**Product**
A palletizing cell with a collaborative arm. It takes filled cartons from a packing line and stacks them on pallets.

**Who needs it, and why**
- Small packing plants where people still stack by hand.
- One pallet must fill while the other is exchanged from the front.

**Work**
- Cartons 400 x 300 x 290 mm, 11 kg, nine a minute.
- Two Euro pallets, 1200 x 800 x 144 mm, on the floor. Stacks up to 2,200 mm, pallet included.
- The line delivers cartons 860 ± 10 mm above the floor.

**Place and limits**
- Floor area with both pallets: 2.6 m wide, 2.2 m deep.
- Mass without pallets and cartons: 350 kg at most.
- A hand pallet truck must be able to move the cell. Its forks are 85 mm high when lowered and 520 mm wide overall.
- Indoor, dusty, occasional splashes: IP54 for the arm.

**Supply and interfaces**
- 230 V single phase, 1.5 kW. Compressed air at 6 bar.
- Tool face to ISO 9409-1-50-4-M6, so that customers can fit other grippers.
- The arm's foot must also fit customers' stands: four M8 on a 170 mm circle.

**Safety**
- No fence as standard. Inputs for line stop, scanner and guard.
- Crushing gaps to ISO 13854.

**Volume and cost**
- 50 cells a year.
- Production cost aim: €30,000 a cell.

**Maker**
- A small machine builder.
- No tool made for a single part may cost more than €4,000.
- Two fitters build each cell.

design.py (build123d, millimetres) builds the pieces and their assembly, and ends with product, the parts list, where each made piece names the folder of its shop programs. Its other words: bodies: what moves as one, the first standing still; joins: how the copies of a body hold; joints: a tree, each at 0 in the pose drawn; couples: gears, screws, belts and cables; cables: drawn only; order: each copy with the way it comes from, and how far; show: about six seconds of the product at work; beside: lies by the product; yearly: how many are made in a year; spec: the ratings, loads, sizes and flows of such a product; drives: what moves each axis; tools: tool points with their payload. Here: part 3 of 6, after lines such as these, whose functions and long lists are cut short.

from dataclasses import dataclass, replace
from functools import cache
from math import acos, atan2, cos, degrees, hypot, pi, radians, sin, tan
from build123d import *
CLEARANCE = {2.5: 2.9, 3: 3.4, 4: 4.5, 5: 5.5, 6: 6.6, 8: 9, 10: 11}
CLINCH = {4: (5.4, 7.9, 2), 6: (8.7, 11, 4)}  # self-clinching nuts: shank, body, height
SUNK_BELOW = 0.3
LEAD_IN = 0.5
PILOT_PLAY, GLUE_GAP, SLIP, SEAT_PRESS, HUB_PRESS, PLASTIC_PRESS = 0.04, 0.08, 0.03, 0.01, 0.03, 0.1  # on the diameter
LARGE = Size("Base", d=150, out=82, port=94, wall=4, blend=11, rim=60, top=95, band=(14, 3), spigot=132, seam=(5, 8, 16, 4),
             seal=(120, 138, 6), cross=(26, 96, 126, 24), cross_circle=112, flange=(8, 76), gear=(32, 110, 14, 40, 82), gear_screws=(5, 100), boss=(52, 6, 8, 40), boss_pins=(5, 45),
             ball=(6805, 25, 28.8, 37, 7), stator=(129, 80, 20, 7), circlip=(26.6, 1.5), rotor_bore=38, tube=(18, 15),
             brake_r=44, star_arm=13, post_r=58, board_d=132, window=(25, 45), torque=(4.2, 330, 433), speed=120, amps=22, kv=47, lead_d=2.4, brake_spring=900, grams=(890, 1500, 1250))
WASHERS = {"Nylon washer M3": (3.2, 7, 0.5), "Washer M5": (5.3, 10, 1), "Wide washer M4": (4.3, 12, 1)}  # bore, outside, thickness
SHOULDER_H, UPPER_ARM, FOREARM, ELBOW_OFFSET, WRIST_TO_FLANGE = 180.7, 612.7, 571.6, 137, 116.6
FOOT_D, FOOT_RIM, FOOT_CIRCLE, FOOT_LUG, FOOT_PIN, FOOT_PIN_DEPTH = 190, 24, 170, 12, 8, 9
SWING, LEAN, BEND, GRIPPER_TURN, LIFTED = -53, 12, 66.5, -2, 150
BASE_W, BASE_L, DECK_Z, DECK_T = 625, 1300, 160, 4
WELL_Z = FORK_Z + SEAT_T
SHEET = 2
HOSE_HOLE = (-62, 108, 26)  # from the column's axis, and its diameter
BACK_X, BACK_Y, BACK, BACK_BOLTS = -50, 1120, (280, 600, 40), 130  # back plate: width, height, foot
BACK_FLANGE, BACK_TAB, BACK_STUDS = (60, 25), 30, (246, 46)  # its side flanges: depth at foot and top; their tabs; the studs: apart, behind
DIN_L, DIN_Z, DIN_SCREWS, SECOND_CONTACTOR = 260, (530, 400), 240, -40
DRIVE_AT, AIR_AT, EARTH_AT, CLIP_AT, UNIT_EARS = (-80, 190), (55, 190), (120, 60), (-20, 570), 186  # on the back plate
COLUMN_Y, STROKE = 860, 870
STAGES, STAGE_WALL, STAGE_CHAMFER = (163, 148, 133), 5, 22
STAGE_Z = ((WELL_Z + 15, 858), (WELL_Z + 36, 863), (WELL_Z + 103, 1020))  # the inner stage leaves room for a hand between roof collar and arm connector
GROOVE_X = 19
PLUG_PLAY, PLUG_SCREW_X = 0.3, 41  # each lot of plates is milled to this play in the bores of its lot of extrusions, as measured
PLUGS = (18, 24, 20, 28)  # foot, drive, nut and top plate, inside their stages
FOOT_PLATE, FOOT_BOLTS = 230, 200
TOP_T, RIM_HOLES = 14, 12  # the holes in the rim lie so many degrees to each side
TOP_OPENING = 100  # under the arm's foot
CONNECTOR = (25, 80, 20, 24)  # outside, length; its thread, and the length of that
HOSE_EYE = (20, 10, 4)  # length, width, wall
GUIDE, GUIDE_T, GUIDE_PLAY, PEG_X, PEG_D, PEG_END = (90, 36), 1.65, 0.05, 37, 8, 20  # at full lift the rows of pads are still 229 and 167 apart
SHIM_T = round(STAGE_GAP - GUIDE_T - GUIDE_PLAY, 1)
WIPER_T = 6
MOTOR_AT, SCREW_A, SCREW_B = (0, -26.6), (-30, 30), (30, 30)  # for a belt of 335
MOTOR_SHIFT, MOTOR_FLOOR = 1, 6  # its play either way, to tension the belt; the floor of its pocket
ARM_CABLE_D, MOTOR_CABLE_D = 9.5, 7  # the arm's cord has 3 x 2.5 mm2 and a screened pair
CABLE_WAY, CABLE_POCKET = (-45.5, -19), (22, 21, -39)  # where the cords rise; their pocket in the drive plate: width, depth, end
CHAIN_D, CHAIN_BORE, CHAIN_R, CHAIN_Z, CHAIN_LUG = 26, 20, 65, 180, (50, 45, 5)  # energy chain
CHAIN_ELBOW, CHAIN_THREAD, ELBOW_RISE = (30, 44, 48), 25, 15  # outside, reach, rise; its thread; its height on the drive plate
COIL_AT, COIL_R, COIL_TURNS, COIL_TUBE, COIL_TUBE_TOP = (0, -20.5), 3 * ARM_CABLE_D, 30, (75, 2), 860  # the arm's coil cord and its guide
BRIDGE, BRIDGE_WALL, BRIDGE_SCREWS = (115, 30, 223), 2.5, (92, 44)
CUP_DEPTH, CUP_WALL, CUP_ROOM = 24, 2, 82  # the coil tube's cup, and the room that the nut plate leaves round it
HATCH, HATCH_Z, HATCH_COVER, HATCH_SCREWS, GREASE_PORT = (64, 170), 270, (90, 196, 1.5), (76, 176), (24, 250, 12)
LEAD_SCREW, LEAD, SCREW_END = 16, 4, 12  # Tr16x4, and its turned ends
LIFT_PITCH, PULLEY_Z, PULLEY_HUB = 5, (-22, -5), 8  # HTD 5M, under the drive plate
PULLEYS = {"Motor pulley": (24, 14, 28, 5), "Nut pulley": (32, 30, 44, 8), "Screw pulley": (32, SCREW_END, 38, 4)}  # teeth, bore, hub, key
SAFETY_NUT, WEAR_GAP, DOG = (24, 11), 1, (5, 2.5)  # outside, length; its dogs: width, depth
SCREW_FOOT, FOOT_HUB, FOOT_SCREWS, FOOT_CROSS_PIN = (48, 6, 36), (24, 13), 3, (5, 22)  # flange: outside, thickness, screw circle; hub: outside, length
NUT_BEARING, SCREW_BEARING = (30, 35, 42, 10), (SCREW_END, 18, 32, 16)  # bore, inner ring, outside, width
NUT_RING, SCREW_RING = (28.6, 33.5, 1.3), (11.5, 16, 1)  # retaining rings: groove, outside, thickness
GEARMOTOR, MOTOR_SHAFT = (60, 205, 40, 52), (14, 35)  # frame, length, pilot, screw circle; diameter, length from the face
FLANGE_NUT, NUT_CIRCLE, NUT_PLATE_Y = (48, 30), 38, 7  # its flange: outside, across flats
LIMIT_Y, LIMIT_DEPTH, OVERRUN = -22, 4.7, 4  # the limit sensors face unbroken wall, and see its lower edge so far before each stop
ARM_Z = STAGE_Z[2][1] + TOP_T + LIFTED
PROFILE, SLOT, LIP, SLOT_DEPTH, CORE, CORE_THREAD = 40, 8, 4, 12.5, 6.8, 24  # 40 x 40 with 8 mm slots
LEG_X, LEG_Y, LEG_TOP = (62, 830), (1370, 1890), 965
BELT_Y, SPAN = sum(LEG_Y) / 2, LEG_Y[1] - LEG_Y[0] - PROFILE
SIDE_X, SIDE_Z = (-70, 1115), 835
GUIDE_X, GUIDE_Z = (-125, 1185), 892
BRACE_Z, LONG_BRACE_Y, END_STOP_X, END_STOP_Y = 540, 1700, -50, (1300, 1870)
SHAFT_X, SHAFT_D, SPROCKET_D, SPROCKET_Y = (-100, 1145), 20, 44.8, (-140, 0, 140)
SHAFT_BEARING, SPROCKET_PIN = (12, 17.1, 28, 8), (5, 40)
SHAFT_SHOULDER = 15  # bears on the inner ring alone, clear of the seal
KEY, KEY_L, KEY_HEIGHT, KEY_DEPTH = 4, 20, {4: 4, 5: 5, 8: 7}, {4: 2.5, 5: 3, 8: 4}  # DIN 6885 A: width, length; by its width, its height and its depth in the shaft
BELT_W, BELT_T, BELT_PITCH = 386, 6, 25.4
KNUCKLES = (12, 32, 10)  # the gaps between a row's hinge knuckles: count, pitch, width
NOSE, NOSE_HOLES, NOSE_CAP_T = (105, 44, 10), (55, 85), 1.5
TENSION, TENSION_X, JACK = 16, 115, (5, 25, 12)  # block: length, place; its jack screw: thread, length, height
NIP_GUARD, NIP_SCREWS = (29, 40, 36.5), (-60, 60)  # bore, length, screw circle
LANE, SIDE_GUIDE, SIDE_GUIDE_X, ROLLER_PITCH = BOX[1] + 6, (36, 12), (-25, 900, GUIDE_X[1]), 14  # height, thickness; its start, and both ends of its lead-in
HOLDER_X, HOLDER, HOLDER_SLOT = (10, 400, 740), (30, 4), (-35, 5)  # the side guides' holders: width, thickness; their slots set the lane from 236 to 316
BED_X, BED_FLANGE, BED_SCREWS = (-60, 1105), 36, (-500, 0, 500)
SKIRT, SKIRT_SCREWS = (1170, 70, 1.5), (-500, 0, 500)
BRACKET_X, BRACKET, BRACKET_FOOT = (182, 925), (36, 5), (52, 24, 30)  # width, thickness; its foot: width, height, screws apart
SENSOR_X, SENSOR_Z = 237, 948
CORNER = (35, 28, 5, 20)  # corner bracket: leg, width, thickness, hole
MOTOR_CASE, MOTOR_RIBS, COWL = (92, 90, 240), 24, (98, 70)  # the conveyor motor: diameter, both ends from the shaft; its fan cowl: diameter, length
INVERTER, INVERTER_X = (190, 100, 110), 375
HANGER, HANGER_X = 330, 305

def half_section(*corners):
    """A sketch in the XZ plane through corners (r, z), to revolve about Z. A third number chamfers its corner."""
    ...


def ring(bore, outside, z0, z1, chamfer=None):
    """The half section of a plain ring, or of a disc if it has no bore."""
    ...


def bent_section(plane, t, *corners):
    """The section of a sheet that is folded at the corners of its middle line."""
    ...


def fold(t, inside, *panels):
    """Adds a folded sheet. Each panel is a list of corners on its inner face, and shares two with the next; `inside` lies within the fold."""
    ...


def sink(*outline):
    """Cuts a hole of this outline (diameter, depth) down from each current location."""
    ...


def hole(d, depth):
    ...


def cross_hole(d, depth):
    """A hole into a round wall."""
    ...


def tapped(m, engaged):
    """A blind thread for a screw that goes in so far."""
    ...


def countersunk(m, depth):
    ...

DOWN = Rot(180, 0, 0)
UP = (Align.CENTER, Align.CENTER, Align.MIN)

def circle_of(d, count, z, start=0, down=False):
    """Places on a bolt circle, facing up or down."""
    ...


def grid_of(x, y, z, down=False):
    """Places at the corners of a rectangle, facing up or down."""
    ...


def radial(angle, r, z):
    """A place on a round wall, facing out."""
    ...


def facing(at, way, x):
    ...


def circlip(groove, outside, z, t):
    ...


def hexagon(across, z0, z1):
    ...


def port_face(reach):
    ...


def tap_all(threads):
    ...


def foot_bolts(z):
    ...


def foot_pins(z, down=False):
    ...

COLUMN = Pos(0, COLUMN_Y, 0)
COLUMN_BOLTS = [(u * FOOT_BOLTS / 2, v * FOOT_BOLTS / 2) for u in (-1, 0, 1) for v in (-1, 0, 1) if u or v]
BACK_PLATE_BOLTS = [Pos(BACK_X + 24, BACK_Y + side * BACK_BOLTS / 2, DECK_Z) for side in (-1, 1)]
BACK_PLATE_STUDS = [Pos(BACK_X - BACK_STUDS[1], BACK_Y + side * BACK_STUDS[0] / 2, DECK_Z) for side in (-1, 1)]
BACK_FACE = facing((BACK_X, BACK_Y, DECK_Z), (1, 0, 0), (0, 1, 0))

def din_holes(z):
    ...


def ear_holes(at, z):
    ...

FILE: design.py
@cache
def make_back_plate():
    """A channel, bolted to the deck by a foot in front and by a tab on each flange behind."""
    w, h, foot = BACK
    x, relief, (deep, shallow) = w / 2 - SHEET, 4 * SHEET, BACK_FLANGE
    edge = lambda s: [(s * x, relief, -SHEET), (s * x, h, -SHEET)]
    heel = lambda s, x=x: [(s * x, SHEET, -deep), (s * x, SHEET, -relief)]
    flange = lambda s: [*edge(s), (s * x, h, -shallow), (s * x, relief, -deep), *heel(s), (s * x, relief, -relief)]
    tab = lambda s: heel(s) + heel(s, x - BACK_TAB)[::-1]
    with BuildPart() as part:
        fold(SHEET, (0, h / 2, -shallow), tab(-1), flange(-1), edge(-1) + edge(1)[::-1], flange(1), tab(1))
        extrude(bent_section(Plane.YZ, SHEET, (relief, -SHEET / 2), (SHEET / 2, -SHEET / 2), (SHEET / 2, foot)), x - BACK_TAB - relief, both=True)
        with Locations(din_holes(0) + ear_holes(DRIVE_AT, 0) + ear_holes(AIR_AT, 0)):
            hole(CLINCH[4][0], SHEET)
        with Locations([BACK_FACE.inverse() * p * Pos(0, 0, SHEET) for p in BACK_PLATE_BOLTS + BACK_PLATE_STUDS]):
            hole(CLEARANCE[6], SHEET)
    return part.part


@cache
def make_hose_clip():
    with BuildPart() as part:
        Box(26, 14, 15, align=UP)
        with BuildSketch(Plane.XZ):
            with Locations((0, 8)):
                SlotOverall(16.8, 8.2)
        extrude(amount=7, both=True, mode=Mode.SUBTRACT)
    return part.part


@cache
def make_earth_stud():
    """With its washer, lug and nuts."""
    with BuildPart() as part:
        revolve(half_section((0, 0), (5, 0), (5, 1), (2, 1), (2, 4), (4.5, 4), (4.5, 6), (2, 6), (2, 12, 0.3), (0, 12)), Axis.Z)
        hexagon(7, 1, 4)
        hexagon(7, 6, 9)
    return part.part


@cache
def make_din_rail():
    """EN 60715 TH 35-7.5."""
    with BuildPart() as part:
        with BuildSketch(Plane.YZ):
            Polygon((0, 0), (13.5, 0), (13.5, 6.5), (17.5, 6.5), (17.5, 7.5), (12.5, 7.5), (12.5, 1), (0, 1), align=None)
            mirror(about=Plane.YZ)
        extrude(amount=DIN_L / 2, both=True)
        with GridLocations(DIN_SCREWS, 0, 2, 1):
            Hole(CLEARANCE[4] / 2)
    return part.part


@cache
def make_din_unit(w, h, depth):
    """A device that clips onto the rail."""
    with BuildPart() as part:
        with BuildSketch(Plane.YZ):
            Polygon((0, 7.5), (17.5, 7.5), (17.5, 6.5), (17, 6.5), (17.8, 2), (19, 2), (19, 7.5), (h / 2, 7.5), (h / 2, 0.7 * depth), (h / 4, 0.7 * depth), (h / 4, depth), (0, depth), align=None)
            mirror(about=Plane.YZ)
        extrude(amount=w / 2, both=True)
    return part.part


def eared_unit(w, depth):
    """Adds a case with a screw ear at top and bottom."""
    Box(w, UNIT_EARS - 18, depth, align=UP)
    Box(24, UNIT_EARS + 14, 3, align=UP)
    with Locations(ear_holes((0, 0), 3)):
        hole(CLEARANCE[4], 3)


@cache
def make_lift_drive():
    with BuildPart() as part:
        eared_unit(60, 140)
        with Locations((-30, 0, 20)):
            with GridLocations(0, 12, 1, 13):
                Box(30, 7, 120, align=UP, mode=Mode.SUBTRACT)
    return part.part


@cache
def make_air_unit():
    with BuildPart() as part:
        eared_unit(110, 25)
        with Locations((-27, 0, 45)):
            Cylinder(22, 150, rotation=(90, 0, 0))
        with Locations((15, 0, 25), (39, 0, 25)):
            Box(20, 100, 35, align=UP)
    return part.part


# ---------------------------------------------------------------- column
# The stages and their plates are drawn about the column's axis, at their height in the closed column.


def octagon(size):
    """The stages' outline; it keeps the same gap all round from one size to the next."""
    half = size / 2
    flat = half - STAGE_CHAMFER - (size - STAGES[1]) * (1 - 0.5 ** 0.5)
    return [(x * cos(a) - y * sin(a), x * sin(a) + y * cos(a)) for a in map(radians, (0, 90, 180, 270)) for x, y in ((half, -flat), (half, flat))]


def stage_outline(size):
    """With two grooves down each face."""
    half, corners, points = size / 2, octagon(size), []
    grooves = [(half - deep, y + dy) for y in (-GROOVE_X, GROOVE_X) for deep, dy in ((0, -1.5), (0.8, -0.7), (0.8, 0.7), (0, 1.5))]
    for k, a in enumerate(map(radians, (0, 90, 180, 270))):
        points += [corners[2 * k], *((x * cos(a) - y * sin(a), x * sin(a) + y * cos(a)) for x, y in grooves), corners[2 * k + 1]]
    return points


def on_faces(size, z, sideways=(0,)):
    """Places on the four flats, facing out, with X level."""
    return [Rot(0, 0, turn) * facing((size / 2, y, z), (1, 0, 0), (0, 1, 0)) for turn in (0, 90, 180, 270) for y in sideways]


PLUG_Z = (STAGE_Z[0][0], STAGE_Z[1][0] + 40, STAGE_Z[2][0] + 35, STAGE_Z[2][1] - PLUGS[3])  # drive and nut plate lie above their stages' pads
PLUG_STAGE = (0, 1, 2, 2)
PLUG_SCREW = 12
DRIVE_TOP, NUT_PLATE_TOP = PLUG_Z[1] + PLUGS[1], PLUG_Z[2] + PLUGS[2]
NUT_ENDS, NUT_TOPS = (PLUG_Z[1] + PULLEY_Z[0] - PULLEY_HUB, PLUG_Z[2] - 6), (DRIVE_TOP + 6, NUT_PLATE_TOP + 30)
MOTOR_Z, FOOT_TOP = PLUG_Z[1] + MOTOR_FLOOR, PLUG_Z[0] + PLUGS[0]
SCREW_STOP = NUT_ENDS[0] - WEAR_GAP - SAFETY_NUT[1]  # the top of the screw foot, on which the closed column's safety nut lands
SCREW_SEAT = SCREW_STOP - SCREW_FOOT[1]
CONNECTOR_Z, CONNECTOR_REAR = PLUG_Z[3] + PLUGS[3] / 2, STAGES[2] / 2 - CONNECTOR[3]
LIMITS = [on_faces(STAGES[0], STAGE_Z[1][0] + travel, [LIMIT_Y])[0] for travel in (OVERRUN, STROKE / 2 - OVERRUN)]
HATCH_PLACE = on_faces(STAGES[0], HATCH_Z)[0]
MOVING_ELBOW = facing((-STAGES[1] / 2, CABLE_WAY[1], PLUG_Z[1] + ELBOW_RISE), (-1, 0, 0), (0, 0, 1))
FIXED_ELBOW = facing((-STAGES[1] / 2, CABLE_WAY[1] - 2 * CHAIN_R, CHAIN_Z), (-1, 0, 0), (0, 0, 1))
CORDS, EARTH_DROP = (ARM_CABLE_D + MOTOR_CABLE_D) / 4 + 0.2, 6  # in the chain the two cords lie so far to each side of its middle, and the earth lead so far under it
EARTH_LUGS = {"foot": Pos(50, FOOT_BOLTS / 2, PLUG_Z[0]), "drive": facing((CABLE_POCKET[2], CABLE_WAY[1], PLUG_Z[1] + ELBOW_RISE - EARTH_DROP), (-1, 0, 0), (0, 0, 1)),
              "top": Pos(0, TOP_OPENING / 2 + 10, STAGE_Z[2][1] + TOP_T)}
HOSE_BEARING = degrees(atan2(HOSE_HOLE[1], HOSE_HOLE[0]))


def plug_screws(k, size):
    """Eight to a plate, and four to the nut plate, which fills only half its stage."""
    return [p for p in on_faces(size, PLUG_Z[k] + PLUGS[k] / 2, (-PLUG_SCREW_X, PLUG_SCREW_X)) if k != 2 or p.position.Y > NUT_PLATE_Y]


def plug_size(k):
    return STAGES[PLUG_STAGE[k]] - 2 * STAGE_WALL - PLUG_PLAY


def guide_heights(k):
    """Pads in the stage's mouth, and round its lower end."""
    return [STAGE_Z[k][1] - PEG_END] * (k < 2), [STAGE_Z[k][0] + PEG_END] * (k > 0)


def hatch_holes(z):
    return [HATCH_PLACE * p for p in grid_of(*HATCH_SCREWS, z)]


def hatch():
    """With the middle stage 70 up, it opens on the grease port to the turning screw."""
    with BuildSketch(HATCH_PLACE) as outline:
        RectangleRounded(*HATCH, 10)
    return outline.sketch


def chain_slot():
    """The moving elbow rides up and down in it."""
    with BuildSketch(MOVING_ELBOW * Pos(STROKE / 4, 0, (STAGES[0] - STAGES[1]) / 2)) as outline:
        SlotCenterToCenter(STROKE / 2 + 4, CHAIN_ELBOW[0] + 3)
    return outline.sketch


def stage(k):
    size, (low, top) = STAGES[k], STAGE_Z[k]
    with BuildPart() as part:
        with BuildSketch(Plane.XY.offset(low)):
            Polygon(*stage_outline(size), align=None)
            Polygon(*octagon(size - 2 * STAGE_WALL), align=None, mode=Mode.SUBTRACT)
        extrude(amount=top - low)
        with Locations([p for z in sum(guide_heights(k), []) for p in on_faces(size, z, (-PEG_X, PEG_X))]):
            hole(PEG_D, STAGE_WALL)
        with Locations([p for n in range(4) if PLUG_STAGE[n] == k for p in plug_screws(n, size)]):
            countersunk(5, STAGE_WALL)
        if k == 0:
            tap_all([(12, LIMITS, STAGE_WALL), (4, hatch_holes(0), STAGE_WALL)])
            for opening in (hatch(), chain_slot()):
                extrude(opening, -STAGE_WALL, mode=Mode.SUBTRACT)
        if k == 1:
            tap_all([(CHAIN_THREAD, [MOVING_ELBOW], STAGE_WALL)])
            with Locations(on_faces(size, GREASE_PORT[1], GREASE_PORT[:1])[0]):
                hole(GREASE_PORT[2], STAGE_WALL)
        if k == 2:
            with Locations(on_faces(size, CONNECTOR_Z)[0]):
                hole(CONNECTOR[2] + 1, STAGE_WALL)
    return part.part


@cache
def make_outer_stage():
    return stage(0)


@cache
def make_middle_stage():
    return stage(1)


@cache
def make_inner_stage():
    return stage(2)


@cache
def make_hatch_cover():
    with BuildPart() as part:
        with BuildSketch():
            RectangleRounded(*HATCH_COVER[:2], 6)
            with GridLocations(*HATCH_SCREWS, 2, 2):
                Circle(CLEARANCE[4] / 2, mode=Mode.SUBTRACT)
        extrude(amount=HATCH_COVER[2])
    return part.part


def plug(k):
    """Adds the part of a plate that lies inside its stage, with the threads for the stage's screws."""
    with BuildSketch(Plane.XY.offset(PLUG_Z[k])) as outline:
        Polygon(*octagon(plug_size(k)), align=None)
    extrude(outline.sketch, PLUGS[k])
    with Locations(plug_screws(k, plug_size(k))):
        tapped(5, PLUG_SCREW - STAGE_WALL + SUNK_BELOW)


def screw_foot_holes(z):
    return circle_of(SCREW_FOOT[2], FOOT_SCREWS, z)


@cache
def make_foot_plate():
    with BuildPart() as part:
        with BuildSketch(Plane.XY.offset(WELL_Z)):
            RectangleRounded(FOOT_PLATE, FOOT_PLATE, 12)
            with Locations(COLUMN_BOLTS):
                Circle(CLEARANCE[8] / 2, mode=Mode.SUBTRACT)
        extrude(amount=PLUG_Z[0] - WELL_Z)
        plug(0)
        with Locations((*SCREW_A, FOOT_TOP)):
            recess, deep = SCREW_FOOT[0] + 1, FOOT_TOP - SCREW_SEAT
            sink((recess, 0), (recess, deep), (FOOT_HUB[0], deep), (FOOT_HUB[0], FOOT_TOP - WELL_Z))
        with Locations([Pos(*SCREW_A) * p for p in screw_foot_holes(SCREW_SEAT)]):
            tapped(5, 10)
        with Locations(EARTH_LUGS["foot"]):
            tapped(4, 6)
    return part.part


def motor_holes(z):
    return [Pos(*MOTOR_AT) * p for p in circle_of(GEARMOTOR[3], 4, z, 45, True)]


def nut_holes(z):
    return [Pos(*SCREW_B) * p for p in circle_of(NUT_CIRCLE, 2, z, -45, True)]


def nut_retainers(z):
    return [Pos(*SCREW_A) * p for p in circle_of(NUT_BEARING[2] + 8, 3, z, 90, True)]


def screw_retainers(z):
    return [Pos(*SCREW_B) * p for p in circle_of(SCREW_BEARING[2] + 8, 3, z, 90)]


def bridge_holes(z):
    return [Pos(0, CABLE_WAY[1]) * p for p in grid_of(*BRIDGE_SCREWS, z)]


def cable_pocket():
    """Leads the cords in under the inner stage's edge; its floor parts them from the belt."""
    with BuildSketch(Plane.XY.offset(DRIVE_TOP)) as outline:
        with Locations((CABLE_POCKET[2], CABLE_WAY[1])):
            RectangleRounded(42, CABLE_POCKET[0], 5, align=(Align.MAX, Align.CENTER))
    return outline.sketch


def bearing_seat(bearing, through):
    d, wide = bearing[2:]
    sink((d - SEAT_PRESS, 0), (d - SEAT_PRESS, wide), (d - 4, wide), (d - 4, through))


@cache
def make_drive_plate():
    """Carries the turning nut, the turning screw, and the lift's motor, which is sunk so that its shaft passes its pulley's set screw."""
    low = PLUG_Z[1]
    with BuildPart() as part:
        plug(1)
        with Locations(Pos(*SCREW_A, low) * DOWN):
            bearing_seat(NUT_BEARING, PLUGS[1])
        with Locations((*SCREW_B, DRIVE_TOP)):
            bearing_seat(SCREW_BEARING, PLUGS[1])
        with Locations((*MOTOR_AT, DRIVE_TOP)):
            pocket, pilot = GEARMOTOR[0] + 2 * MOTOR_SHIFT + 2, GEARMOTOR[2] + 2 * MOTOR_SHIFT
            sink((pocket, 0), (pocket, DRIVE_TOP - MOTOR_Z), (pilot, DRIVE_TOP - MOTOR_Z), (pilot, PLUGS[1]))
        with Locations(motor_holes(low)):
            hole(5 + 2 * MOTOR_SHIFT, MOTOR_FLOOR)
        extrude(cable_pocket(), -CABLE_POCKET[1], mode=Mode.SUBTRACT)
        with Locations(nut_retainers(low) + screw_retainers(DRIVE_TOP) + bridge_holes(DRIVE_TOP)):
            tapped(4, 7)
        tap_all([(4, [EARTH_LUGS["drive"]], 10)])
    return part.part


@cache
def make_nut_plate():
    """Leaves half the stage free for the motor, the cable bridge and the coil tube."""
    with BuildPart() as part:
        plug(2)
        split(bisect_by=Plane.XZ.offset(-NUT_PLATE_Y), keep=Keep.BOTTOM)
        with BuildSketch(Plane.XY.offset(PLUG_Z[2])):
            with Locations(SCREW_A):
                Circle(14.5)
            with Locations(SCREW_B):
                Circle(13)
            with Locations(COIL_AT):
                Circle(CUP_ROOM / 2)
        extrude(amount=PLUGS[2], mode=Mode.SUBTRACT)
        fillet([e for e in part.edges().filter_by(Axis.Z).group_by(Axis.Y)[0] if abs(e.center().X) < CUP_ROOM / 2], 5)
        with Locations(nut_holes(PLUG_Z[2])):
            tapped(5, 10)
    return part.part


def rim_holes(bearing, r):
    """A pair for a hose holder."""
    return [radial(bearing + side * RIM_HOLES, r, STAGE_Z[2][1] + TOP_T / 2) for side in (-1, 1)]


@cache
def make_top_plate():
    """The connector is screwed in first. Cord and earth core are then wired through the opening, which the arm's foot covers."""
    low = STAGE_Z[2][1]
    with BuildPart() as part:
        revolve(ring(0, FOOT_D, low, low + TOP_T), Axis.Z)
        plug(3)
        with Locations((0, 0, low + TOP_T)):
            hole(TOP_OPENING, TOP_T + PLUGS[3])
        tap_all([(8, foot_bolts(low + TOP_T), TOP_T), (CONNECTOR[2], on_faces(plug_size(3), CONNECTOR_Z)[:1], CONNECTOR[3])])
        with Locations(foot_pins(low + TOP_T)):
            hole(FOOT_PIN, TOP_T)
        with Locations(rim_holes(-90, FOOT_D / 2) + rim_holes(HOSE_BEARING, FOOT_D / 2) + [EARTH_LUGS["top"]]):
            tapped(4, 6)
    return part.part

@cache
def make_hose_holder():
    """Both hoses slide through its eye, so that their loop in the cabinet pays out to the base joint too."""
    r, (long, wide, wall) = FOOT_D / 2, HOSE_EYE
    with BuildPart() as part:
        with BuildSketch(Plane.XY.offset(STAGE_Z[2][1])):
            with Locations(Rot(0, 0, HOSE_BEARING) * Pos(r, 0)):
                Rectangle(20, 52)
            Circle(r + 4, mode=Mode.INTERSECT)
            with Locations(Rot(0, 0, HOSE_BEARING) * Pos(hypot(*HOSE_HOLE[:2]), 0)):
                Rectangle(r / 2, wide + wall, align=(Align.MAX, Align.CENTER))
            Circle(r, mode=Mode.SUBTRACT)
            with Locations(HOSE_HOLE[:2]):
                SlotOverall(long + 2 * wall, wide + 2 * wall, rotation=90)
                SlotOverall(long, wide, rotation=90, mode=Mode.SUBTRACT)
        extrude(amount=TOP_T)
        fillet([edge for face in part.faces().filter_by(Plane.XY) for eye in face.inner_wires() for edge in eye.edges()], wall - 1)
        with Locations(rim_holes(HOSE_BEARING, r + 4)):
            sink((8.5, -1), (8.5, 0.5), (CLEARANCE[4], 0.5), (CLEARANCE[4], 5))
    return part.part


BRIDGE_TOP = DRIVE_TOP + BRIDGE[2] + 3


@cache
def make_cable_bridge():
    """Stands over the motor. The cords rise in one leg, and the arm's coil cord stands in the cup on top."""
    (long, wide, high), wall, bore = BRIDGE, BRIDGE_WALL, COIL_TUBE[0] / 2 - COIL_TUBE[1]
    socket, room, way_in = COIL_TUBE[0] / 2 + 0.15, GEARMOTOR[0] + 3, (Align.MIN, Align.CENTER, Align.MIN)
    with BuildPart() as part:
        with Locations((0, CABLE_WAY[1], DRIVE_TOP)):
            Box(long, wide, BRIDGE_TOP - DRIVE_TOP, align=UP)
        with BuildSketch(Plane.XY.offset(DRIVE_TOP)):
            with Locations((0, CABLE_WAY[1])):
                with GridLocations(BRIDGE_SCREWS[0], 0, 2, 1):
                    SlotCenterToCenter(BRIDGE_SCREWS[1], 13, rotation=90)
        extrude(amount=4)
        with Locations((0, CABLE_WAY[1], DRIVE_TOP)):
            Box(long - 2 * wall, wide - 2 * wall, high, align=UP, mode=Mode.SUBTRACT)
            Box(room, wide, MOTOR_Z + GEARMOTOR[1] + 3 - DRIVE_TOP, align=UP, mode=Mode.SUBTRACT)
        with Locations((-long / 2, CABLE_WAY[1], DRIVE_TOP)):
            Box(wall, wide - 2 * wall, 8, align=way_in, mode=Mode.SUBTRACT)
        with Locations((*COIL_AT, BRIDGE_TOP)):
            add(Solid.revolve(half_section((0, -3), (socket + CUP_WALL, -3), (socket + CUP_WALL, CUP_DEPTH + 20), (socket, CUP_DEPTH + 20, LEAD_IN), (socket, CUP_DEPTH),
                                           (bore, CUP_DEPTH), (bore, 0), (0, 0)).face(), 360, Axis.Z))
            with Locations((-socket - CUP_WALL, 15)):
                Box(20, 24, CUP_DEPTH - 3, align=way_in, mode=Mode.SUBTRACT)
        with Locations((wall - long / 2, CABLE_WAY[1], DRIVE_TOP + high)):
            Box((long - room) / 2 - wall, wide - 2 * wall, 3, align=way_in, mode=Mode.SUBTRACT)
        with Locations(bridge_holes(DRIVE_TOP + 4)):
            hole(CLEARANCE[4], 4)
    return part.part


@cache
def make_coil_tube():
    """Keeps the arm's coil cord off screws and stages."""
    d, wall = COIL_TUBE
    with BuildPart() as part:
        revolve(ring(d - 2 * wall, d, BRIDGE_TOP + CUP_DEPTH, COIL_TUBE_TOP), Axis.Z)
    return part.part


@cache
def make_chain_elbow():
    """A sweep that swivels on its thread."""
    d, reach, rise = CHAIN_ELBOW
    with BuildPart() as part:
        with BuildLine(Plane.XZ) as path:
            FilletPolyline((0, 0), (0, reach), (rise, reach), radius=d)
        with BuildSketch():
            Circle(d / 2)
            Circle(CHAIN_BORE / 2, mode=Mode.SUBTRACT)
        sweep(path=path.line)
        revolve(ring(CHAIN_BORE, CHAIN_THREAD, -STAGE_WALL, 0), Axis.Z)
    return part.part


@cache
def make_earth_lug():
    """With its screw and toothed washer."""
    with BuildPart() as part:
        revolve(half_section((0, -6), (2, -6, 0.4), (2, 0), (4.5, 0), (4.5, 2), (3.5, 2), (3.5, 5, 0.5), (0, 5)), Axis.Z)
    return part.part


@cache
def make_guide_pad():
    with BuildPart() as part:
        with BuildSketch():
            RectangleRounded(*GUIDE, 4)
        extrude(amount=-GUIDE_T)
        with GridLocations(2 * PEG_X, 0, 2, 1):
            Cylinder((PEG_D + PLASTIC_PRESS) / 2, STAGE_WALL, align=UP)
    return part.part


@cache
def make_pad_shim():
    """The fitter picks its thickness, in steps of 0.1, to suit the two extrusions."""
    with BuildPart() as part:
        with BuildSketch():
            RectangleRounded(*GUIDE, 4)
            with GridLocations(2 * PEG_X, 0, 2, 1):
                Circle(PEG_D / 2 + 0.25, mode=Mode.SUBTRACT)
        extrude(amount=-SHIM_T)
    return part.part


def wiper(k):
    """Bonded onto a stage's mouth, it keeps dirt and fingertips out of the gap."""
    with BuildPart() as part:
        with BuildSketch(Plane.XY.offset(STAGE_Z[k][1])):
            Polygon(*octagon(STAGES[k]), align=None)
            Polygon(*octagon(STAGES[k + 1] + 1), align=None, mode=Mode.SUBTRACT)
        extrude(amount=WIPER_T)
    return part.part


@cache
def make_outer_wiper():
    return wiper(0)


@cache
def make_middle_wiper():
    return wiper(1)


NUT_RING_Z, SCREW_RING_Z = PLUG_Z[1] + NUT_BEARING[3], DRIVE_TOP - SCREW_BEARING[3] - SCREW_RING[2]
FOOT_PIN_Z = SCREW_SEAT - FOOT_HUB[1] / 2


def pulley_r(name):
    """To the tips of its teeth."""
    return round(PULLEYS[name][0] * LIFT_PITCH / (2 * pi) - 0.6, 1)


def pulley_screw(name):
    """Where the set screw in a pulley's hub bears on its shaft."""
    return radial(-90, PULLEYS[name][1] / 2, NUT_ENDS[0] + PULLEY_HUB / 2)


def pulley_key(name):
    _, bore, _, key = PULLEYS[name]
    return radial(90, bore / 2 - KEY_DEPTH[key], NUT_ENDS[0] + KEY_L / 2 + 3.5)


def cut_key_seat(name):
    with Locations(pulley_key(name)):
        add(make_parallel_key(PULLEYS[name][3]), mode=Mode.SUBTRACT)


def pulley_thread(name):
    _, bore, hub, _ = PULLEYS[name]
    return [(4, [pulley_screw(name) * Pos(0, 0, (hub - bore) / 2)], (hub - bore) / 2 + 1)]


def cut_dog_slots(z):
    """In a nut's lower end, for its safety nut."""
    with Locations((0, 0, z)):
        Box(NUT_BEARING[0] + 2, DOG[0] + 0.1, DOG[1] + WEAR_GAP, align=UP, mode=Mode.SUBTRACT)


@cache
def make_safety_nut():
    """Follows under its nut without load, and takes the stage if that nut's thread wears through."""
    d, length = SAFETY_NUT
    with BuildPart() as part:
        revolve(ring(LEAD_SCREW + 0.2, d, -WEAR_GAP - length, -WEAR_GAP), Axis.Z)
        with BuildSketch(Plane.XY.offset(-WEAR_GAP)):
            Circle(d / 2)
            Circle(LEAD_SCREW / 2 + 0.1, mode=Mode.SUBTRACT)
            Rectangle(d + 2, DOG[0], mode=Mode.INTERSECT)
        extrude(amount=WEAR_GAP + DOG[1])
    return part.part


@cache
def make_screw_foot():
    """Pinned to the standing screw. To change the belt, the middle stage is propped, these three screws come out, and the screw is wound 30 up its nut."""
    hub, low = (FOOT_HUB[0] - PILOT_PLAY) / 2, SCREW_SEAT - FOOT_HUB[1]
    with BuildPart() as part:
        revolve(half_section((SCREW_END / 2, low), (hub, low, LEAD_IN), (hub, SCREW_SEAT), (SCREW_FOOT[0] / 2, SCREW_SEAT), (SCREW_FOOT[0] / 2, SCREW_STOP, LEAD_IN), (SCREW_END / 2, SCREW_STOP, 0.3)), Axis.Z)
        with Locations(screw_foot_holes(SCREW_STOP)):
            hole(CLEARANCE[5], SCREW_FOOT[1])
        with Locations(radial(90, hub, FOOT_PIN_Z)):
            cross_hole(FOOT_CROSS_PIN[0], FOOT_HUB[0] + 1)
    return part.part


@cache
def make_standing_screw():
    low, end, top = SCREW_SEAT - FOOT_HUB[1], (SCREW_END - SLIP) / 2, NUT_TOPS[0] + STROKE / 2 + 12
    with BuildPart() as part:
        revolve(half_section((0, low), (end, low, LEAD_IN), (end, SCREW_STOP), (LEAD_SCREW / 2, SCREW_STOP), (LEAD_SCREW / 2, top, 1), (0, top)), Axis.Z)
        with Locations(radial(90, end, FOOT_PIN_Z)):
            cross_hole(FOOT_CROSS_PIN[0], SCREW_END + 1)
    return part.part


@cache
def make_turning_nut():
    low, r, bore = PLUG_Z[1], NUT_BEARING[0] / 2, LEAD_SCREW / 2 + 0.1
    with BuildPart() as part:
        revolve(half_section((bore, NUT_ENDS[0]), (r, NUT_ENDS[0], LEAD_IN), (r, low + PULLEY_Z[1]), (r + 2.4, low + PULLEY_Z[1]), (r + 2.4, low), (r, low),
                             (r, NUT_TOPS[0], LEAD_IN), (bore, NUT_TOPS[0])), Axis.Z)
        revolve(ring(*NUT_RING[:2], NUT_RING_Z, NUT_RING_Z + NUT_RING[2] + 0.1), Axis.Z, mode=Mode.SUBTRACT)
        cut_key_seat("Nut pulley")
        cut_dog_slots(NUT_ENDS[0])
    return part.part


@cache
def make_turning_screw():
    low, nut, top = NUT_ENDS[0], NUT_ENDS[1] - WEAR_GAP - SAFETY_NUT[1], NUT_TOPS[1] + STROKE / 2 + 12
    with BuildPart() as part:
        revolve(half_section((0, low), (SCREW_END / 2, low, LEAD_IN), (SCREW_END / 2, DRIVE_TOP), (9, DRIVE_TOP), (9, DRIVE_TOP + 2), (11, DRIVE_TOP + 2), (11, nut), (LEAD_SCREW / 2, nut), (LEAD_SCREW / 2, top, 1), (0, top)), Axis.Z)
        revolve(ring(*SCREW_RING[:2], SCREW_RING_Z - 0.1, SCREW_RING_Z + SCREW_RING[2]), Axis.Z, mode=Mode.SUBTRACT)
        cut_key_seat("Screw pulley")
    return part.part


@cache
def make_nut_retaining_ring():
    return circlip(*NUT_RING[:2], NUT_RING_Z, NUT_RING[2])


@cache
def make_screw_retaining_ring():
    return circlip(*SCREW_RING[:2], SCREW_RING_Z, SCREW_RING[2])


@cache
def make_flange_nut():
    low, (outside, flats) = PLUG_Z[2], FLANGE_NUT
    with BuildPart() as part:
        revolve(half_section((LEAD_SCREW / 2 + 0.1, NUT_ENDS[1]), (outside / 2, NUT_ENDS[1]), (outside / 2, low), (12.95, low), (12.95, NUT_TOPS[1], LEAD_IN), (LEAD_SCREW / 2 + 0.1, NUT_TOPS[1])), Axis.Z)
        with Locations([radial(turn, flats / 2, NUT_ENDS[1]) for turn in (45, 225)]):
            Box(outside, outside, outside, align=UP, mode=Mode.SUBTRACT)
        with Locations([Pos(*SCREW_B).inverse() * p for p in nut_holes(NUT_ENDS[1])]):
            hole(CLEARANCE[5], low - NUT_ENDS[1])
        cut_dog_slots(NUT_ENDS[1])
    return part.part


@cache
def make_stop_collar():
    """. Its thread and its clamp screw are left out"""
    with BuildPart() as part:
        revolve(ring(LEAD_SCREW, 27, 0, 11, LEAD_IN), Axis.Z)
        with Locations((12, 0, 0)):
            Box(12, 1.5, 11, align=UP, mode=Mode.SUBTRACT)
    return part.part


MOTOR_THREADS = [(5, [Pos(*MOTOR_AT).inverse() * p for p in motor_holes(MOTOR_Z)], 12)]


@cache
def make_lift_motor():
    frame, length, pilot, _ = GEARMOTOR
    bore = MOTOR_SHAFT[0] / 2 + 0.05
    with BuildPart() as part:
        revolve(half_section((0, MOTOR_Z + 20), (bore, MOTOR_Z + 20), (bore, MOTOR_Z - 3), ((pilot - PILOT_PLAY) / 2, MOTOR_Z - 3, LEAD_IN), ((pilot - PILOT_PLAY) / 2, MOTOR_Z),
                             (frame / 2, MOTOR_Z), (frame / 2, MOTOR_Z + 60), (0, MOTOR_Z + 60)), Axis.Z)
        with BuildSketch(Plane.XY.offset(MOTOR_Z + 60)):
            RectangleRounded(frame, frame, 8)
        extrude(amount=length - 60)
        tap_all(MOTOR_THREADS)
    return part.part


@cache
def make_lift_motor_shaft():
    with BuildPart() as part:
        revolve(ring(0, MOTOR_SHAFT[0], MOTOR_Z - MOTOR_SHAFT[1], MOTOR_Z + 19.9, LEAD_IN), Axis.Z)
        cut_key_seat("Motor pulley")
    return part.part


@cache
def make_pulley(name):
    """. Keyed, with a set screw in its hub; drawn at the tips of its teeth"""
    low, top, r = PLUG_Z[1] + PULLEY_Z[0], PLUG_Z[1] + PULLEY_Z[1], pulley_r(name)
    _, bore, hub, key = PULLEYS[name]
    with BuildPart() as part:
        revolve(half_section(((bore + SLIP) / 2, NUT_ENDS[0]), (hub / 2, NUT_ENDS[0], LEAD_IN), (hub / 2, low), (r + 2.5, low), (r + 2.5, low + 0.8), (r, low + 0.8),
                             (r, top - 0.8), (r + 2.5, top - 0.8), (r + 2.5, top), ((bore + SLIP) / 2, top, LEAD_IN)), Axis.Z)
        with Locations(pulley_key(name)):
            Box(3 * KEY_L, key + SLIP, KEY_HEIGHT[key] + 0.3, align=UP, mode=Mode.SUBTRACT)
        tap_all(pulley_thread(name))
    return part.part


@cache
def make_lift_belt():
    wheels = [(Vector(at), pulley_r(name)) for name, at in (("Motor pulley", MOTOR_AT), ("Screw pulley", SCREW_B), ("Nut pulley", SCREW_A))]
    runs = [(a, r, b, s, (b - a).normalized().rotate(Axis.Z, -degrees(acos((r - s) / (b - a).length)))) for (a, r), (b, s) in zip(wheels, wheels[1:] + wheels[:1])]
    with BuildPart() as part:
        with BuildSketch(Plane.XY.offset(PLUG_Z[1] + PULLEY_Z[0] + 1)):
            for t, mode in ((1.7, Mode.ADD), (0, Mode.SUBTRACT)):
                with BuildLine():
                    for (a, r, b, s, out), (*_, onward) in zip(runs, runs[1:] + runs[:1]):
                        Line(a + out * (r + t), b + out * (s + t))
                        RadiusArc(b + out * (s + t), b + onward * (s + t), -s - t)
                make_face(mode=mode)
        extrude(amount=15)
    return part.part


@cache
def make_arm_connector():
    d, length, thread, inside = CONNECTOR
    with BuildPart() as part:
        revolve(half_section((0, -inside), (thread / 2, -inside, 0.6), (thread / 2, 0), (d / 2, 0), (d / 2, 22), (d / 2 - 1.5, 22), (d / 2 - 1.5, 30), (d / 2, 30), (d / 2, length - 18), (8, length), (0, length)), Axis.Z)
    return part.part


# ---------------------------------------------------------------- conveyor


def profile_outline():
    half, points = PROFILE / 2, []
    side = [(half, SLOT / 2), (half - LIP, SLOT / 2), (half - LIP, 9.5), (half - LIP - 3, 9.5), (half - SLOT_DEPTH, SLOT / 2)]
    corner = [(half - 3 + 3 * cos(a), half - 3 + 3 * sin(a)) for a in map(radians, (0, 30, 60, 90))]
    for a in map(radians, (0, 90, 180, 270)):
        points += [(x * cos(a) - y * sin(a), x * sin(a) + y * cos(a)) for x, y in [(x, -y) for x, y in side] + side[::-1] + corner]
    return points


def profile(length):
    """Adds a slotted profile along X, about the origin."""
    with BuildSketch(Plane.YZ) as section:
        Polygon(*profile_outline(), align=None)
        Circle(CORE / 2, mode=Mode.SUBTRACT)
    extrude(section.sketch, length / 2, both=True)


def tap_ends(length, sides):
    with Locations([facing((side * length / 2, 0, 0), (side, 0, 0), (0, 1, 0)) for side in sides]):
        hole(8, CORE_THREAD)


LEG_L, LONG_BRACE_L = LEG_TOP - DECK_Z, LEG_X[1] - LEG_X[0] - PROFILE


@cache
def make_leg():
    with BuildPart() as part:
        profile(LEG_L)
        tap_ends(LEG_L, [-1])
    return part.part


@cache
def make_side_beam():
    with BuildPart() as part:
        profile(SIDE_X[1] - SIDE_X[0])
    return part.part


@cache
def make_guide_rail():
    with BuildPart() as part:
        profile(GUIDE_X[1] - GUIDE_X[0])
    return part.part


@cache
def make_cross_brace():
    with BuildPart() as part:
        profile(SPAN)
        with Locations(facing((LONG_BRACE_Y - BELT_Y, PROFILE / 2, 0), (0, 1, 0), (1, 0, 0))):
            hole(CLEARANCE[8], PROFILE)
    return part.part


@cache
def make_end_stop():
    with BuildPart() as part:
        profile(END_STOP_Y[1] - END_STOP_Y[0])
    return part.part


@cache
def make_long_brace():
    with BuildPart() as part:
        profile(LONG_BRACE_L)
        tap_ends(LONG_BRACE_L, [-1, 1])
    return part.part


@cache
def make_profile_cap():
    """Its ribbed peg is drawn plain"""
    with BuildPart() as part:
        with BuildSketch():
            RectangleRounded(PROFILE, PROFILE, 3)
        extrude(amount=3)
        revolve(ring(0, CORE + 0.1, -9, 0, 0.5), Axis.Z)
    return part.part


@cache
def make_t_nut():
    """It lies under the lips of a slot whose face is z = 0 and which runs along X."""
    with BuildPart() as part:
        with BuildSketch(Plane.YZ):
            Polygon((0, -1.5), (3.8, -1.5), (3.8, -LIP), (7.5, -LIP), (7.5, -7.5), (4.5, -10), (0, -10), align=None)
            mirror(about=Plane.YZ)
        extrude(amount=9, both=True)
        Hole(3)
    return part.part


@cache
def make_corner_bracket():
    leg, width, t, at = CORNER
    with BuildPart() as part:
        with BuildSketch(Plane.XZ):
            Polygon((0, 0), (leg, 0), (leg, t), (t, leg), (0, leg), align=None)
        extrude(amount=width / 2, both=True)
        with Locations((t + leg / 2, 0, t)):
            Box(leg, width - 6, leg, align=UP, mode=Mode.SUBTRACT)
        with Locations((at, 0, t), facing((t, 0, at), (1, 0, 0), (0, 0, 1))):
            hole(CLEARANCE[6], t)
    return part.part


def guard_holes(z):
    return [Rot(0, 0, turn) * Pos(NIP_GUARD[2] / 2, 0, z) * DOWN for turn in NIP_SCREWS]


@cache
def make_nose_plate():
    """The shaft's axis is Z; the plate runs along +X and lies on the side beam at z = 0."""
    length, height, t = NOSE
    with BuildPart() as part:
        with BuildSketch():
            Circle(height / 2)
            Rectangle(length, height, align=(Align.MIN, Align.CENTER))
        extrude(amount=t)
        with Locations(DOWN):
            bearing_seat(SHAFT_BEARING, t)
        with Locations([(x, 0, t) for x in NOSE_HOLES]):
            hole(CLEARANCE[6], t)
        with Locations(guard_holes(0)):
            tapped(4, 5)
    return part.part


@cache
def make_nose_cap():
    """Shuts the nose plate flush over the shaft's end."""
    with BuildPart() as part:
        revolve(ring(0, SHAFT_BEARING[2] - 4 + PLASTIC_PRESS, NOSE[2] - NOSE_CAP_T, NOSE[2], 0.2), Axis.Z)
    return part.part


@cache
def make_nip_guard():
    """Covers the shaft from the nose plate to the belt's edge, and so shuts the side of the belt's loop."""
    bore, length, _ = NIP_GUARD
    with BuildPart() as part:
        revolve(ring(bore, NOSE[1], -length, 0, LEAD_IN), Axis.Z)
        with Locations(guard_holes(-length)):
            hole(CLEARANCE[4], length)
    return part.part


def jack_place(x):
    return facing((x, JACK[2], NOSE[2] / 2), (1, 0, 0), (0, 1, 0))


@cache
def make_tension_block():
    """Its jack screw pushes the idler's nose plate out."""
    with BuildPart() as part:
        Box(TENSION, *NOSE[1:], align=UP)
        with Locations((0, 0, NOSE[2])):
            hole(CLEARANCE[6], NOSE[2])
        tap_all([(JACK[0], [jack_place(TENSION / 2)], TENSION)])
    return part.part


GUIDE_SET_IN = (SPAN - 2 * PROFILE - LANE) / 2  # from a rail's inner face to the lane
HOLDER_REACH = PROFILE / 2 + GUIDE_SET_IN - SIDE_GUIDE[1]


def guide_threads():
    return [(5, [facing((x, -SIDE_GUIDE[1], 0), (0, -1, 0), (1, 0, 0)) for x in HOLDER_X], 8.5)]


@cache
def make_side_guide():
    """Its face is y = 0, with the lane toward +Y; its lead-in is bent back to the rail. The rollers are drawn fast"""
    (high, t), (start, knee, end) = SIDE_GUIDE, SIDE_GUIDE_X
    flare = degrees(atan2(GUIDE_SET_IN - t, end - knee))
    with BuildPart() as part:
        with BuildSketch():
            Polygon((start, 0), (start, -t), (knee, -t), (end, -GUIDE_SET_IN), (end, 1 - GUIDE_SET_IN), (end - 2 * t, t - GUIDE_SET_IN + 2 * t * tan(radians(flare))), (knee, 0), align=None)
            gaps = [Pos(knee - x, 0) for x in range(ROLLER_PITCH, knee - start, ROLLER_PITCH)]
            gaps += [Pos(knee, 0) * Rot(0, 0, -flare) * Pos(x, 0) for x in range(ROLLER_PITCH, end - knee - 2 * t, ROLLER_PITCH)]
            with Locations(gaps):
                Rectangle(2, 2, rotation=45, mode=Mode.SUBTRACT)
        extrude(amount=high / 2, both=True)
        tap_all(guide_threads())
    return part.part


HOLDER_SCREW = facing((0, HOLDER_REACH - HOLDER[1], -PROFILE / 2), (0, -1, 0), (1, 0, 0))


@cache
def make_guide_holder():
    """Lies on a rail, whose top slot is the X axis, and slides across it to set the lane."""
    (wide, t), (far, near) = HOLDER, HOLDER_SLOT
    with BuildPart() as part:
        extrude(bent_section(Plane.YZ, t, (far - 10, t / 2), (HOLDER_REACH - t / 2, t / 2), (HOLDER_REACH - t / 2, -PROFILE / 2 - 14)), wide / 2, both=True)
        with BuildSketch():
            with Locations((0, (far + near) / 2)):
                SlotCenterToCenter(near - far, CLEARANCE[6], rotation=90)
        extrude(amount=t, mode=Mode.SUBTRACT)
        with Locations(HOLDER_SCREW):
            hole(CLEARANCE[5], t)
    return part.part


KEY_SEAT = radial(0, SHAFT_BEARING[0] / 2 - KEY_DEPTH[KEY], SPAN / 2 + NOSE[2] + 16)


@cache
def make_parallel_key(width=KEY):
    with BuildPart() as part:
        with BuildSketch():
            SlotOverall(KEY_L, width)
        extrude(amount=KEY_HEIGHT[width])
    return part.part


def conveyor_shaft(tail):
    r, journal, end = SHAFT_D / 2, SHAFT_BEARING[0] / 2, SPAN / 2 + SHAFT_BEARING[3]
    bevel = r - SHAFT_SHOULDER / 2
    with BuildPart() as part:
        revolve(half_section((0, -end), (journal, -end, LEAD_IN), (journal, -SPAN / 2), (r, -SPAN / 2, bevel), (r, SPAN / 2, bevel), (journal, SPAN / 2), (journal, end + tail, LEAD_IN), (0, end + tail)), Axis.Z)
        with Locations([radial(0, r, z) for z in SPROCKET_Y]):
            cross_hole(SPROCKET_PIN[0], SHAFT_D + 1)
    return part.part


@cache
def make_idler_shaft():
    return conveyor_shaft(0)


@cache
def make_drive_shaft():
    with BuildPart() as part:
        add(conveyor_shaft(34))
        with Locations(KEY_SEAT):
            add(make_parallel_key(), mode=Mode.SUBTRACT)
    return part.part


@cache
def make_sprocket():
    """. Drawn at the root of its six teeth"""
    with BuildPart() as part:
        revolve(ring(SHAFT_D + 0.1, SPROCKET_D, -20, 20, 1), Axis.Z)
        with Locations(radial(0, SPROCKET_D / 2, 0)):
            cross_hole(SPROCKET_PIN[0], SPROCKET_D + 1)
    return part.part


@cache
def make_conveyor_belt():
    """Its hinges gape where it runs round the sprockets."""
    r, span = SPROCKET_D / 2 + BELT_T, SHAFT_X[1] - SHAFT_X[0]
    with BuildPart() as part:
        with BuildSketch(Plane.XZ):
            SlotCenterToCenter(span, 2 * r)
            SlotCenterToCenter(span, SPROCKET_D, mode=Mode.SUBTRACT)
            with GridLocations(BELT_PITCH, 2 * r, int(span // BELT_PITCH) + 1, 2):
                Rectangle(3, 3, rotation=45, mode=Mode.SUBTRACT)
            with Locations([(side * (span / 2 + r * cos(a)), r * sin(a)) for side in (-1, 1) for a in map(radians, (-50, 0, 50))]):
                Circle(2, mode=Mode.SUBTRACT)
        extrude(amount=BELT_W / 2, both=True)
        with Locations([Rot(0, 0, turn) * Pos(span / 2, 0) * Rot(0, a, 0) * Pos(r, 0) for turn in (0, 180) for a in (-50, 0, 50)]):
            with GridLocations(0, KNUCKLES[1], 1, KNUCKLES[0]):
                Box(8, KNUCKLES[2], 14, mode=Mode.SUBTRACT)
    return part.part


@cache
def make_slide_bed():
    y, top = SPAN / 2 - PROFILE - SHEET / 2, SPROCKET_D / 2 - SHEET / 2
    with BuildPart() as part:
        extrude(bent_section(Plane.YZ, SHEET, (-y, top - BED_FLANGE), (-y, top), (y, top), (y, top - BED_FLANGE)), (BED_X[1] - BED_X[0]) / 2, both=True)
        with Locations([facing((x, side * (y - SHEET / 2), 0), (0, -side, 0), (1, 0, 0)) for x in BED_SCREWS for side in (-1, 1)]):
            hole(CLEARANCE[6], SHEET)
    return part.part


@cache
def make_belt_skirt():
    """Hangs under a side beam, whose underside is z = 0, flush with its outer face."""
    length, height, t = SKIRT
    y = t / 2 - PROFILE / 2
    with BuildPart() as part:
        extrude(bent_section(Plane.YZ, t, (y, -height), (y, -t / 2), (14, -t / 2)), length / 2, both=True)
        with Locations([(x, 0, 0) for x in SKIRT_SCREWS]):
            hole(CLEARANCE[6], t)
    return part.part


@cache
def make_rail_bracket():
    rise = GUIDE_Z - SIDE_Z
    with BuildPart() as part:
        with BuildSketch():
            RectangleRounded(*BRACKET_FOOT[:2], 8)
            Rectangle(BRACKET[0], rise + 8, align=(Align.CENTER, Align.MIN))
            with Locations((0, rise + 8)):
                Circle(BRACKET[0] / 2)
            with Locations((-BRACKET_FOOT[2] / 2, 0), (BRACKET_FOOT[2] / 2, 0), (0, rise)):
                Circle(CLEARANCE[6] / 2, mode=Mode.SUBTRACT)
        extrude(amount=BRACKET[1])
    return part.part


@cache
def make_sensor_bracket():
    rise = SENSOR_Z - SIDE_Z
    with BuildPart() as part:
        with BuildSketch():
            with Locations((0, rise / 2 + 2)):
                RectangleRounded(BRACKET[0], rise + 32, 8)
            with Locations((0, 0), (0, GUIDE_Z - SIDE_Z)):
                Circle(CLEARANCE[6] / 2, mode=Mode.SUBTRACT)
            with Locations((0, rise)):
                Circle(6, mode=Mode.SUBTRACT)
        extrude(amount=BRACKET[1])
    return part.part


@cache
def make_photocell():
    with BuildPart() as part:
        revolve(half_section((0, -12), (6, -12, 0.5), (6, BRACKET[1]), (0, BRACKET[1])), Axis.Z)
        with Locations((0, -4, BRACKET[1])):
            Box(18, 32, 24, align=UP)
    return part.part


WORM_WHEEL = (NOSE[2] + 24, NOSE[2] + 40)
MOTOR_GLAND = facing((67, 135, NOSE[2] + 50), (1, 0, 0), (0, 1, 0))


@cache
def make_conveyor_gearmotor():
    """On the nose plate's axes, with its torque arm along the plate and its motor hanging toward +Y: ribbed case, fan cowl, and terminal box with its lid."""
    t, (d, start, end) = NOSE[2], MOTOR_CASE
    with BuildPart() as part:
        with BuildSketch(Plane.XY.offset(t)):
            RectangleRounded(76, 84, 10)
        extrude(amount=64)
        with BuildSketch(Plane.XY.offset(t)):
            Rectangle(NOSE_HOLES[1] + 12, 30, align=(Align.MIN, Align.CENTER))
        extrude(amount=5)
        with BuildSketch(Plane.XZ.offset(-42)):
            with Locations((0, t + 50)):
                Circle(32)
        extrude(amount=-48)
        with BuildSketch(Plane.XZ.offset(-start)):
            with Locations((0, t + 50)):
                Circle(d / 2)
                with PolarLocations(d / 2, MOTOR_RIBS):
                    Rectangle(10, 6, mode=Mode.SUBTRACT)
        extrude(amount=start - end + COWL[1])
        with BuildSketch(Plane.XZ.offset(-end)):
            with Locations((0, t + 50)):
                Circle(COWL[0] / 2)
        extrude(amount=COWL[1])
        fillet(part.edges().group_by(Axis.Y)[-1], 10)
        with Locations((46, 130, t + 17)):
            Box(30, 68, 66, align=UP)
        with Locations((64, 130, t + 15)):
            Box(6, 72, 70, align=UP)
        with Locations([(x, 0, t + 5) for x in NOSE_HOLES]):
            hole(CLEARANCE[6], 5)
        with Locations((0, 0, t + 64)):
            hole(22.1, 64)
        revolve(ring(0, 34.1, *WORM_WHEEL), Axis.Z, mode=Mode.SUBTRACT)
        tap_all([(16, [MOTOR_GLAND], 14)])
    return part.part


@cache
def make_gearmotor_output():
    with BuildPart() as part:
        revolve(ring(SHAFT_BEARING[0] + SLIP, 22, NOSE[2] + 0.5, NOSE[2] + 64, LEAD_IN), Axis.Z)
        revolve(ring(20, 34, *WORM_WHEEL), Axis.Z)
        Box(SHAFT_BEARING[0] / 2 + KEY - KEY_DEPTH[KEY] + 0.3, KEY + SLIP, NOSE[2] + 64, align=(Align.MIN, Align.CENTER, Align.MIN), mode=Mode.SUBTRACT)
    return part.part


def inverter_holes(z):
    return [Pos(INVERTER_X - HANGER_X + dx, -PROFILE - 8, z) for dx in (-70, 70)]


HANGER_SCREWS = (-120, 120)
HANGER_Z = -PROFILE / 2 - 30


@cache
def make_inverter_hanger():
    """Lies on the long brace, about whose axis it is drawn, and carries the inverter under a cable trough."""
    top, low = PROFILE / 2 + SHEET / 2, HANGER_Z + SHEET / 2
    with BuildPart() as part:
        extrude(bent_section(Plane.YZ, SHEET, (16, top), (-72, top), (-72, low), (-30, low)), HANGER / 2, both=True)
        with Locations([(x, 0, top + SHEET / 2) for x in HANGER_SCREWS]):
            hole(CLEARANCE[6], SHEET)
        with Locations(inverter_holes(HANGER_Z + SHEET)):
            hole(CLEARANCE[5], SHEET)
        with Locations(inverter_holes(top + SHEET / 2)):
            hole(12, SHEET)
    return part.part


INVERTER_GLANDS = [Pos(INVERTER_X - HANGER_X + x, -PROFILE - 8, HANGER_Z - INVERTER[2]) * DOWN for x in (-52, -10, 32)]


@cache
def make_inverter():
    w, depth, h = INVERTER
    with BuildPart() as part:
        with Locations((INVERTER_X - HANGER_X, depth / 2 - 70, HANGER_Z - h)):
            Box(w, depth, h, align=UP)
        fillet(part.edges().filter_by(Axis.Y), 4)
        with Locations([facing((INVERTER_X - HANGER_X + x, -70, HANGER_Z - z), (0, -1, 0), (1, 0, 0)) for x, z in ((-62, 88), (5, 88), (25, 32), (82, 32))]):
            hole(9, 3)
        tap_all([(5, inverter_holes(HANGER_Z), 12), (16, INVERTER_GLANDS, 14)])
    return part.part


# ---------------------------------------------------------------- layout: where each copy sits, what it moves with, and when it goes in
# Every screw in the arm, the gripper and the column goes in with medium thread locker.

PLACES, BODIES, JOINS, JOINTS, COUPLES, DRIVES, ARM_JOINTS = {}, {"frame": []}, [], [], [], [], []
X, Y, Z = Vector(1, 0, 0), Vector(0, 1, 0), Vector(0, 0, 1)


def way(place, local=Z):
    return (place * Pos(local)).position - place.position


def fit(piece, place=Pos(), body="frame", **joined):
    """Enters a copy and gives its name; press="Shaft-1" and the like join it to one copy or to several."""
    PLACES.setdefault(piece, []).append(place)
    name = f"{piece}-{len(PLACES[piece])}"
    BODIES.setdefault(body, []).append(name)
    for how, others in joined.items():
        JOINS.extend([name, other, how] for other in ([others] if isinstance(others, str) else others))
    return name


def put(names, direction=Z, travel=200, **more):
    return [{"put": [names] if isinstance(names, str) else list(names), "from": [round(v, 5) for v in direction], "travel": travel, **more}]


def wrap(name, how="wound"):
    return [{"put": [name], "in_place": how}]


def aside(name, steps, direction=Z, travel=300, **more):
    return [{"group": name, "steps": steps}] + put("@" + name, direction, travel, **more)


def driven(piece, places, body="frame", travel=40):
    """Screws and other threaded parts, each of which goes in along its own axis: one step for each direction."""
    steps = {}
    for place in places:
        steps.setdefault(tuple(round(v, 5) + 0 for v in way(place)), []).append(fit(piece, place, body))
    return [step for direction, names in steps.items() for step in put(names, direction, travel)]


def screws(kind, m, length, places, body="frame", on=Pos()):
    below = Pos(0, 0, -SUNK_BELOW if kind == "Countersunk" else 0)
    return driven(f"{kind} screw M{m:g}x{length}", [on * p * below for p in places], body, length + 8)


def washered(washer, kind, m, length, places, body="frame", on=Pos()):
    return driven(washer, [on * p for p in places], body) + screws(kind, m, length, [p * Pos(0, 0, WASHERS[washer][2]) for p in places], body, on)


def barrel_sensors(piece, places, depth):
    """Screwed so deep into a wall, and locked by a nut."""
    return driven(piece, [p * Pos(0, 0, -depth) for p in places], travel=60) + driven("Thin nut M12", places, travel=60)


def hinge(name, on, moves, place, **more):
    JOINTS.append({"name": name, "type": "hinge", "on": on, "moves": moves, "at": list(place.position), "axis": list(way(place)), **more})


def ball_bearing(name, place, shaft, shaft_body, seat, seat_body, on_shaft="press"):
    return [fit(f"{name} inner ring", place, shaft_body, **{on_shaft: shaft}), fit(f"{name} outer ring", place, seat_body, press=seat)]


# ---- arm

FOOT = COLUMN * Pos(0, 0, ARM_Z)
J1 = FOOT * Pos(0, 0, SHOULDER_H) * Rot(0, 0, SWING + 90)
J2 = J1 * port_face(LARGE.port + LARGE.out) * Rot(0, 0, 180 + LEAN)
J3 = J2 * Pos(UPPER_ARM, 0, 0) * Rot(0, 0, 180)
ELBOW = J3 * Pos(0, 0, -ELBOW_OFFSET) * Rot(0, 0, 180 + BEND)
J4 = ELBOW * Pos(FOREARM, 0, 0) * Rot(0, 180, 0)
